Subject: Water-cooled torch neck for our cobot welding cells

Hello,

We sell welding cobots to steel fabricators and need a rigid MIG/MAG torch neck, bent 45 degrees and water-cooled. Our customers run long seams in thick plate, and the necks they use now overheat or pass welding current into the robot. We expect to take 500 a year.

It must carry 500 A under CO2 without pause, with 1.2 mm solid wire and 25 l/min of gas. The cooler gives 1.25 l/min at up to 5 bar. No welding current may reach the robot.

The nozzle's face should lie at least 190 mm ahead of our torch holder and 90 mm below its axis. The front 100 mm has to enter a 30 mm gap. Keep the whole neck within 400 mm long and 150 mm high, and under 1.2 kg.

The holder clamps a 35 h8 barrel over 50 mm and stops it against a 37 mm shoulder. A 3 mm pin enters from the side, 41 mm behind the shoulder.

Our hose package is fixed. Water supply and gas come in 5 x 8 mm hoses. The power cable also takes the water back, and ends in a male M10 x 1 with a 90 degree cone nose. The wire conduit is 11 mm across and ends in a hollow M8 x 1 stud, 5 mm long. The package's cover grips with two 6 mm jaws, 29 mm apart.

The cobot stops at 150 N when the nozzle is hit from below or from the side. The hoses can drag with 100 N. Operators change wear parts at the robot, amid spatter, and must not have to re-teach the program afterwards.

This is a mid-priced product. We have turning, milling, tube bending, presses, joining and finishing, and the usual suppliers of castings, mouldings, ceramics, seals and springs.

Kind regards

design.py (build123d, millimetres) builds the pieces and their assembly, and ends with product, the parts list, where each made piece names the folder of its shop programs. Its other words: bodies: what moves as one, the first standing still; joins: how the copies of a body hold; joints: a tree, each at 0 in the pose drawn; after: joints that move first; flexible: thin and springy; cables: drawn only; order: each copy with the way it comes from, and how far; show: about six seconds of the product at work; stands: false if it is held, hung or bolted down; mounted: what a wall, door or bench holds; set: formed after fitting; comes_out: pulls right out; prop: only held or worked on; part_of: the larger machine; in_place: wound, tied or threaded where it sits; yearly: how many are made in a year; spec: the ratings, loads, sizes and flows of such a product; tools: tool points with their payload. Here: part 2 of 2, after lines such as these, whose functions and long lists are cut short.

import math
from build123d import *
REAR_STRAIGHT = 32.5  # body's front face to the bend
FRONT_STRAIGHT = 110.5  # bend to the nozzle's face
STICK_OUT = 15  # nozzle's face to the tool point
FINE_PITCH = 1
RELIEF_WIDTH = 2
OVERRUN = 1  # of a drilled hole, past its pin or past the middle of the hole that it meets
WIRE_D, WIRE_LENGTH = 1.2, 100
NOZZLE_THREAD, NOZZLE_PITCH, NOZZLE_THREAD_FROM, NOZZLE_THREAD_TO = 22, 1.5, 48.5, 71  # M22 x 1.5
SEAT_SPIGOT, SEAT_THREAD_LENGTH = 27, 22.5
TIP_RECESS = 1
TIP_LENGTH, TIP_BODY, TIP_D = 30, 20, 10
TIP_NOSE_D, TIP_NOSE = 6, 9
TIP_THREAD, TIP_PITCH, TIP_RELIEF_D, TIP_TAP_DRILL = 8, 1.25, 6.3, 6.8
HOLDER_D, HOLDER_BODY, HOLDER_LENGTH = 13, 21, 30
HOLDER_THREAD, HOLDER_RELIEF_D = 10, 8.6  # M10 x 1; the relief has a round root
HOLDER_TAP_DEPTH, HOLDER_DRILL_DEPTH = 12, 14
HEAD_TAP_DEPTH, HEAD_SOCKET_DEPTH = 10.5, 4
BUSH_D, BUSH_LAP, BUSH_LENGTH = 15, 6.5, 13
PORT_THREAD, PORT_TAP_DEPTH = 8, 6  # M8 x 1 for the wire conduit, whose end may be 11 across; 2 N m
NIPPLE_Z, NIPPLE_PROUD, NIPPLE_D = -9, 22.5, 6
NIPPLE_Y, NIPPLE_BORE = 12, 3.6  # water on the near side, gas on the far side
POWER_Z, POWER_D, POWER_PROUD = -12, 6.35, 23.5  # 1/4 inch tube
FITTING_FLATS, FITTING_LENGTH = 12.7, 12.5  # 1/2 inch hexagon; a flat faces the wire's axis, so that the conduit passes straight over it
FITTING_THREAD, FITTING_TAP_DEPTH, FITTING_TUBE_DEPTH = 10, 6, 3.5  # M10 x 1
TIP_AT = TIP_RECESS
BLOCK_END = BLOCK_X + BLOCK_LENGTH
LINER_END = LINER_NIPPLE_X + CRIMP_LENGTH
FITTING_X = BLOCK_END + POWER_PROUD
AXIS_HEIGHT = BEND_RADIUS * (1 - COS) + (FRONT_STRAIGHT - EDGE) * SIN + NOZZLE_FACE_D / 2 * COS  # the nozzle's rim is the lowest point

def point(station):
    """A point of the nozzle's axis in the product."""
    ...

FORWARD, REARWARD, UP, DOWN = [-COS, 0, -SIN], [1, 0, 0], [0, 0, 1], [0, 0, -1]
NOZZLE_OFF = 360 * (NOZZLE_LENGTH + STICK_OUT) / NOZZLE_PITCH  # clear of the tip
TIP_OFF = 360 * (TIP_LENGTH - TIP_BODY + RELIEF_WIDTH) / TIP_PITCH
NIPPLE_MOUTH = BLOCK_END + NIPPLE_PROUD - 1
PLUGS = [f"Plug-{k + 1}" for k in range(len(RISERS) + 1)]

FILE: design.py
def thread(male, d, pitch, start, end):
    return {"male": male, "d": d, "pitch": pitch, "from": [0, 0, start], "to": [0, 0, end]}


product = {
    "name": "Water-cooled cobot welding torch neck, 45 degrees",
    "yearly": 500,
    "part_of": "welding cobot",
    "stands": False,
    "mounted": ["Barrel-1"],
    "pieces": {
        # The three neck tubes are cut straight, and bent as one after fitting; the jacket is first closed on the conductor in a radial press.
        "Outer tube": {"folder": "outer_tube", "set": True, "material": "stainless steel 304", "finish": "chrome"},  # mirror polished, not plated
        "Water jacket": {"folder": "water_jacket", "set": True, "material": "copper", "finish": "copper"},
        "Conductor": {"folder": "conductor", "set": True, "material": "copper", "finish": "copper"},
        "Gas nozzle": {"folder": "gas_nozzle", "material": "copper", "finish": "nickel",
                       "threads": [thread(False, NOZZLE_THREAD, NOZZLE_PITCH, NOZZLE_THREAD_FROM, NOZZLE_THREAD_TO)]},
        "Nozzle seat": {"folder": "nozzle_seat", "material": "brass C360", "finish": "brass",
                        "threads": [thread(True, NOZZLE_THREAD, NOZZLE_PITCH, 0, SEAT_THREAD_LENGTH)]},
        "Contact tip": {"folder": "contact_tip", "material": "copper", "finish": "copper",
                        "threads": [thread(True, TIP_THREAD, TIP_PITCH, TIP_BODY + RELIEF_WIDTH, TIP_LENGTH)]},
        "Tip holder": {"folder": "tip_holder", "material": "copper", "finish": "copper",
                       "threads": [thread(False, TIP_THREAD, TIP_PITCH, 0, HOLDER_TAP_DEPTH),
                                   thread(True, HOLDER_THREAD, FINE_PITCH, HOLDER_BODY + RELIEF_WIDTH, HOLDER_LENGTH)]},
        "Head": {"folder": "head", "material": "copper", "finish": "copper", "threads": [thread(False, HOLDER_THREAD, FINE_PITCH, 0, HEAD_TAP_DEPTH)]},
        "Front cap": {"folder": "front_cap", "material": "stainless steel 304", "finish": "stainless steel"},
        "Body insulator": {"folder": "body_insulator", "material": "phenolic laminate", "finish": "black plastic"},
        "Barrel": {"folder": "barrel", "material": "aluminium 6061-T6", "finish": "aluminium"},
        "End ring": {"folder": "end_ring", "material": "aluminium 6061-T6", "finish": "aluminium"},
        "Rear insulator": {"folder": "rear_insulator", "material": "phenolic laminate", "finish": "black plastic"},
        "Dust guard": {"folder": "dust_guard", "material": "phenolic laminate", "finish": "black plastic"},
        "Connection block": {"folder": "connection_block", "material": "brass C360", "finish": "brass"},
        "Conduit bush": {"folder": "conduit_bush", "material": "brass C360", "finish": "brass",
                         "threads": [thread(False, PORT_THREAD, FINE_PITCH, BUSH_LENGTH - PORT_TAP_DEPTH, BUSH_LENGTH)]},
        "Plug": {"folder": "plug", "material": "brass C360", "finish": "brass"},
        "Hose nipple": {"folder": "hose_nipple", "material": "copper", "finish": "copper"},
        "Power tube": {"folder": "power_tube", "material": "copper", "finish": "copper"},
        "Power fitting": {"folder": "power_fitting", "material": "brass C360", "finish": "brass",
                          "threads": [thread(False, FITTING_THREAD, FINE_PITCH, FITTING_LENGTH - FITTING_TAP_DEPTH, FITTING_LENGTH)]},
        "Liner nipple": {"folder": "liner_nipple", "material": "brass C260", "finish": "brass"},
        "Gas distributor": {"bought": "ceramic gas distributor for 500 A torches, 20.2 x 14.5 x 22", "material": "ceramic", "finish": "white", "grams": 7},
        "Front insulator": {"bought": "alumina tube 17 x 14.2 x 25, ground and chamfered", "material": "ceramic", "finish": "white", "grams": 7},
        "Insulating sleeve": {"bought": "PTFE hose 16 x 14.2, cut to length", "material": "PTFE", "finish": "white plastic", "flexible": True},
        "Liner": {"bought": "bare spiral wire liner 2.0 x 4.6, cut to length", "material": "spring steel", "finish": "steel", "grams": 25, "flexible": True},
        "Nozzle seal": {"bought": "ORING 20x1.5", "material": "rubber FKM"},
        "Head seal": {"bought": "ORING 13.5x1.5", "material": "rubber FKM"},
        "Liner seal": {"bought": "ORING 4x1", "material": "rubber FKM"},
        "Set screw": {"bought": "ISO4026 M5x6", "material": "stainless steel 304", "finish": "stainless steel"},  # with thread locker
        "Dowel": {"bought": "ISO2338 4x12"},
        "Welding wire": {"bought": "welding wire G3Si1 1.2", "material": "mild steel S235", "finish": "copper", "prop": True},
    },
    "bodies": {"neck": ["Barrel-1"], "nozzle": ["Gas nozzle-1"], "tip": ["Contact tip-1"], "wire": ["Welding wire-1"]},
    "joins": [
        ["Water jacket-1", "Conductor-1", "crimp"],  # along its whole length
        # Silver-brazed by torch, before any insulator goes on. First heat: Ag 225 of ISO 17672, solid below 700 C
        ["Head-1", "Conductor-1", "solder"], ["Power fitting-1", "Power tube-1", "solder"],
        *[[name, "Connection block-1", "solder"] for name in (*PLUGS, "Hose nipple-1", "Hose nipple-2", "Power tube-1")],
        # Ag 130 on the stainless tube, which no second heat reaches
        ["Nozzle seat-1", "Outer tube-1", "solder"], ["Front cap-1", "Outer tube-1", "solder"],
        # Second heat: Ag 156, liquid at 655 C, from one ring of 0.6 wire laid on each seam
        ["Head-1", "Water jacket-1", "solder"], ["Water jacket-1", "Connection block-1", "solder"], ["Conductor-1", "Connection block-1", "solder"],
        # Soft solder, Sn96Ag4; it holds only gas, and lets go again for rework
        ["Conduit bush-1", "Connection block-1", "solder"],
        # Epoxy, in shear
        *[[name, "Body insulator-1", "glue"] for name in ("Outer tube-1", "Barrel-1", "End ring-1", "Dowel-1", "Dowel-2")],
        ["Rear insulator-1", "Water jacket-1", "glue"], ["Rear insulator-1", "Outer tube-1", "glue"],
        ["Dust guard-1", "Outer tube-1", "glue"], ["Dust guard-1", "End ring-1", "glue"],
        # Heat-conducting silicone, elastic to 200 C
        ["Front insulator-1", "Water jacket-1", "glue"], ["Front insulator-1", "Nozzle seat-1", "glue"],
        ["Dust guard-1", "Connection block-1", "glue"],
        ["Dowel-1", "Front cap-1", "press"], ["Dowel-2", "Front cap-1", "press"],
        ["Liner nipple-1", "Liner-1", "crimp"],
    ],
    "joints": [
        {"name": "wire feed", "type": "slide", "on": "neck", "moves": "wire", "at": point(0), "axis": FORWARD, "range": [0, WIRE_LENGTH], "comes_out": True},
        {"name": "nozzle thread", "type": "screw", "on": "neck", "moves": "nozzle", "at": point(0), "axis": FORWARD, "pitch": NOZZLE_PITCH,
         "range": [0, NOZZLE_OFF], "comes_out": True},
        {"name": "tip thread", "type": "screw", "on": "neck", "moves": "tip", "at": point(0), "axis": FORWARD, "pitch": TIP_PITCH,
         "range": [0, TIP_OFF], "after": {"nozzle thread": NOZZLE_OFF}, "comes_out": True},
    ],
    "tools": [{"on": "Contact tip-1", "at": point(-STICK_OUT), "payload_kg": 0}],
    # Supply: 500 A at about 39 V DC from the power source, by the water-cooled cable on the power fitting; it returns through arc and work lead.
    "cables": [{"d": WIRE_D, "finish": "copper", "through": [
        ["neck", [LINER_END - OVERRUN, 0, AXIS_HEIGHT], [-1, 0, 0]],
        ["neck", [-REAR_STRAIGHT, 0, AXIS_HEIGHT], [-1, 0, 0]],
        ["neck", point(FRONT_STRAIGHT), FORWARD],
        ["wire", point(TIP_AT + WIRE_LENGTH), FORWARD]]}],
    # Conductor, jacket, sleeve and outer tube go into one another while they are straight, and take their bend together.
    "order": [
        {"put": ["Conductor-1"]},
        {"put": ["Head-1"], "from": FORWARD, "travel": 20},
        {"put": ["Water jacket-1"], "from": REARWARD, "travel": 300},  # up to the head's flange; pressed here, then brazed to the head
        {"group": "connection", "steps": [
            {"put": ["Connection block-1"]},
            {"put": PLUGS[:-1], "from": UP, "travel": 10},
            {"put": PLUGS[-1:], "from": [0, 1, 0], "travel": 10},
            {"put": ["Hose nipple-1", "Hose nipple-2", "Power tube-1"], "from": REARWARD, "travel": 15},
            {"put": ["Power fitting-1"], "from": REARWARD, "travel": 15}]},
        {"put": ["@connection"], "from": REARWARD, "travel": 25},
        # The water ways are tested at 7.5 bar here, with both of the block's seams in sight
        {"put": ["Conduit bush-1"], "from": REARWARD, "travel": 18},
        {"put": ["Rear insulator-1"], "from": [-1, 0, 0], "travel": 300},
        {"group": "shell", "steps": [
            {"put": ["Outer tube-1"]},
            {"put": ["Front cap-1"], "from": REARWARD, "travel": 120},
            {"put": ["Dowel-1", "Dowel-2"], "from": REARWARD, "travel": 20},
            {"put": ["Body insulator-1"], "from": REARWARD, "travel": 105},
            {"put": ["Barrel-1"], "from": REARWARD, "travel": 85},
            {"put": ["End ring-1"], "from": REARWARD, "travel": 35},
            {"put": ["Set screw-1", "Set screw-2"], "from": DOWN, "travel": 15},
            {"put": ["Set screw-3"], "from": UP, "travel": 15},
            {"put": ["Dust guard-1"], "from": REARWARD, "travel": 15}]},
        {"put": ["@shell"], "from": [-1, 0, 0], "travel": 300},
        {"put": ["Nozzle seat-1"], "from": FORWARD, "travel": 55},
        {"put": ["Insulating sleeve-1"], "in_place": "threaded"},
        {"put": ["Head seal-1"], "from": FORWARD, "travel": 35},
        # The nest is bent here, with a plug that centres the head in the seat, and the tool point is trued in a jig
        {"put": ["Front insulator-1"], "from": FORWARD, "travel": 35},
        # The liner gets its nipple and seal on the bench, is pushed in with them from the rear, and is trimmed at the head
        {"put": ["Liner-1"], "in_place": "threaded"},
        {"group": "liner end", "steps": [
            {"put": ["Liner nipple-1"]},
            {"put": ["Liner seal-1"], "from": [-1, 0, 0], "travel": 10}]},
        {"put": ["@liner end"], "from": REARWARD, "travel": 60},
        {"put": ["Nozzle seal-1"], "from": FORWARD, "travel": 55},
        {"put": ["Gas distributor-1"], "from": FORWARD, "travel": 25},
        {"put": ["Tip holder-1"], "from": FORWARD, "travel": 30},
        {"put": ["Contact tip-1"], "from": FORWARD, "travel": 20},
        {"put": ["Gas nozzle-1"], "from": FORWARD, "travel": 80},
        {"put": ["Welding wire-1"], "from": FORWARD, "travel": 110},
    ],
    "show": [
        {"move": {"wire feed": TIP_RECESS + STICK_OUT}, "seconds": 0.8},
        {"move": {"wire feed": WIRE_LENGTH / 2}, "seconds": 1.2, "steady": True},
        {"move": {"wire feed": 0}, "seconds": 0.6},
        {"move": {"nozzle thread": NOZZLE_OFF}, "seconds": 1.4},
        {"move": {"tip thread": TIP_OFF}, "seconds": 0.6},
        {"move": {"tip thread": 0}, "seconds": 0.5},
        {"move": {"nozzle thread": 0}, "seconds": 1.2},
    ],
    "spec": {
        "grams": 1040,
        "size": [351, None, 130],
        "mates": [["Power fitting-1", "M10x1"], ["Conduit bush-1", "M8x1"]],
        "hot": {"Contact tip-1": 250},  # estimated at 500 A
        "flows": [
            {"of": "water", "bar": 5, "in": [NIPPLE_MOUTH, -NIPPLE_Y, AXIS_HEIGHT + NIPPLE_Z], "out": [FITTING_X + FITTING_LENGTH - 1, 0, AXIS_HEIGHT + POWER_Z], "bore": 3},
            {"of": "shielding gas", "bar": 0.5, "in": [NIPPLE_MOUTH, NIPPLE_Y, AXIS_HEIGHT + NIPPLE_Z], "out": list(Vector(point(2)) + Vector(0, TIP_NOSE_D, 0)), "bore": 3}],
        "loads": [
            # The cobot's force limit, as the nozzle meets the work from above or from the side
            *[{"on": "Gas nozzle-1", "newtons": 150, "way": way, "at": point(0)} for way in (UP, [0, 1, 0])],
            # The hose assembly's drag on the block, as the wrist turns
            *[{"on": "Connection block-1", "newtons": 100, "way": way, "at": [BLOCK_END, 0, AXIS_HEIGHT]} for way in (DOWN, [0, 1, 0], REARWARD)],
            {"in": "Water jacket-1", "bar": 5}],
    },
}
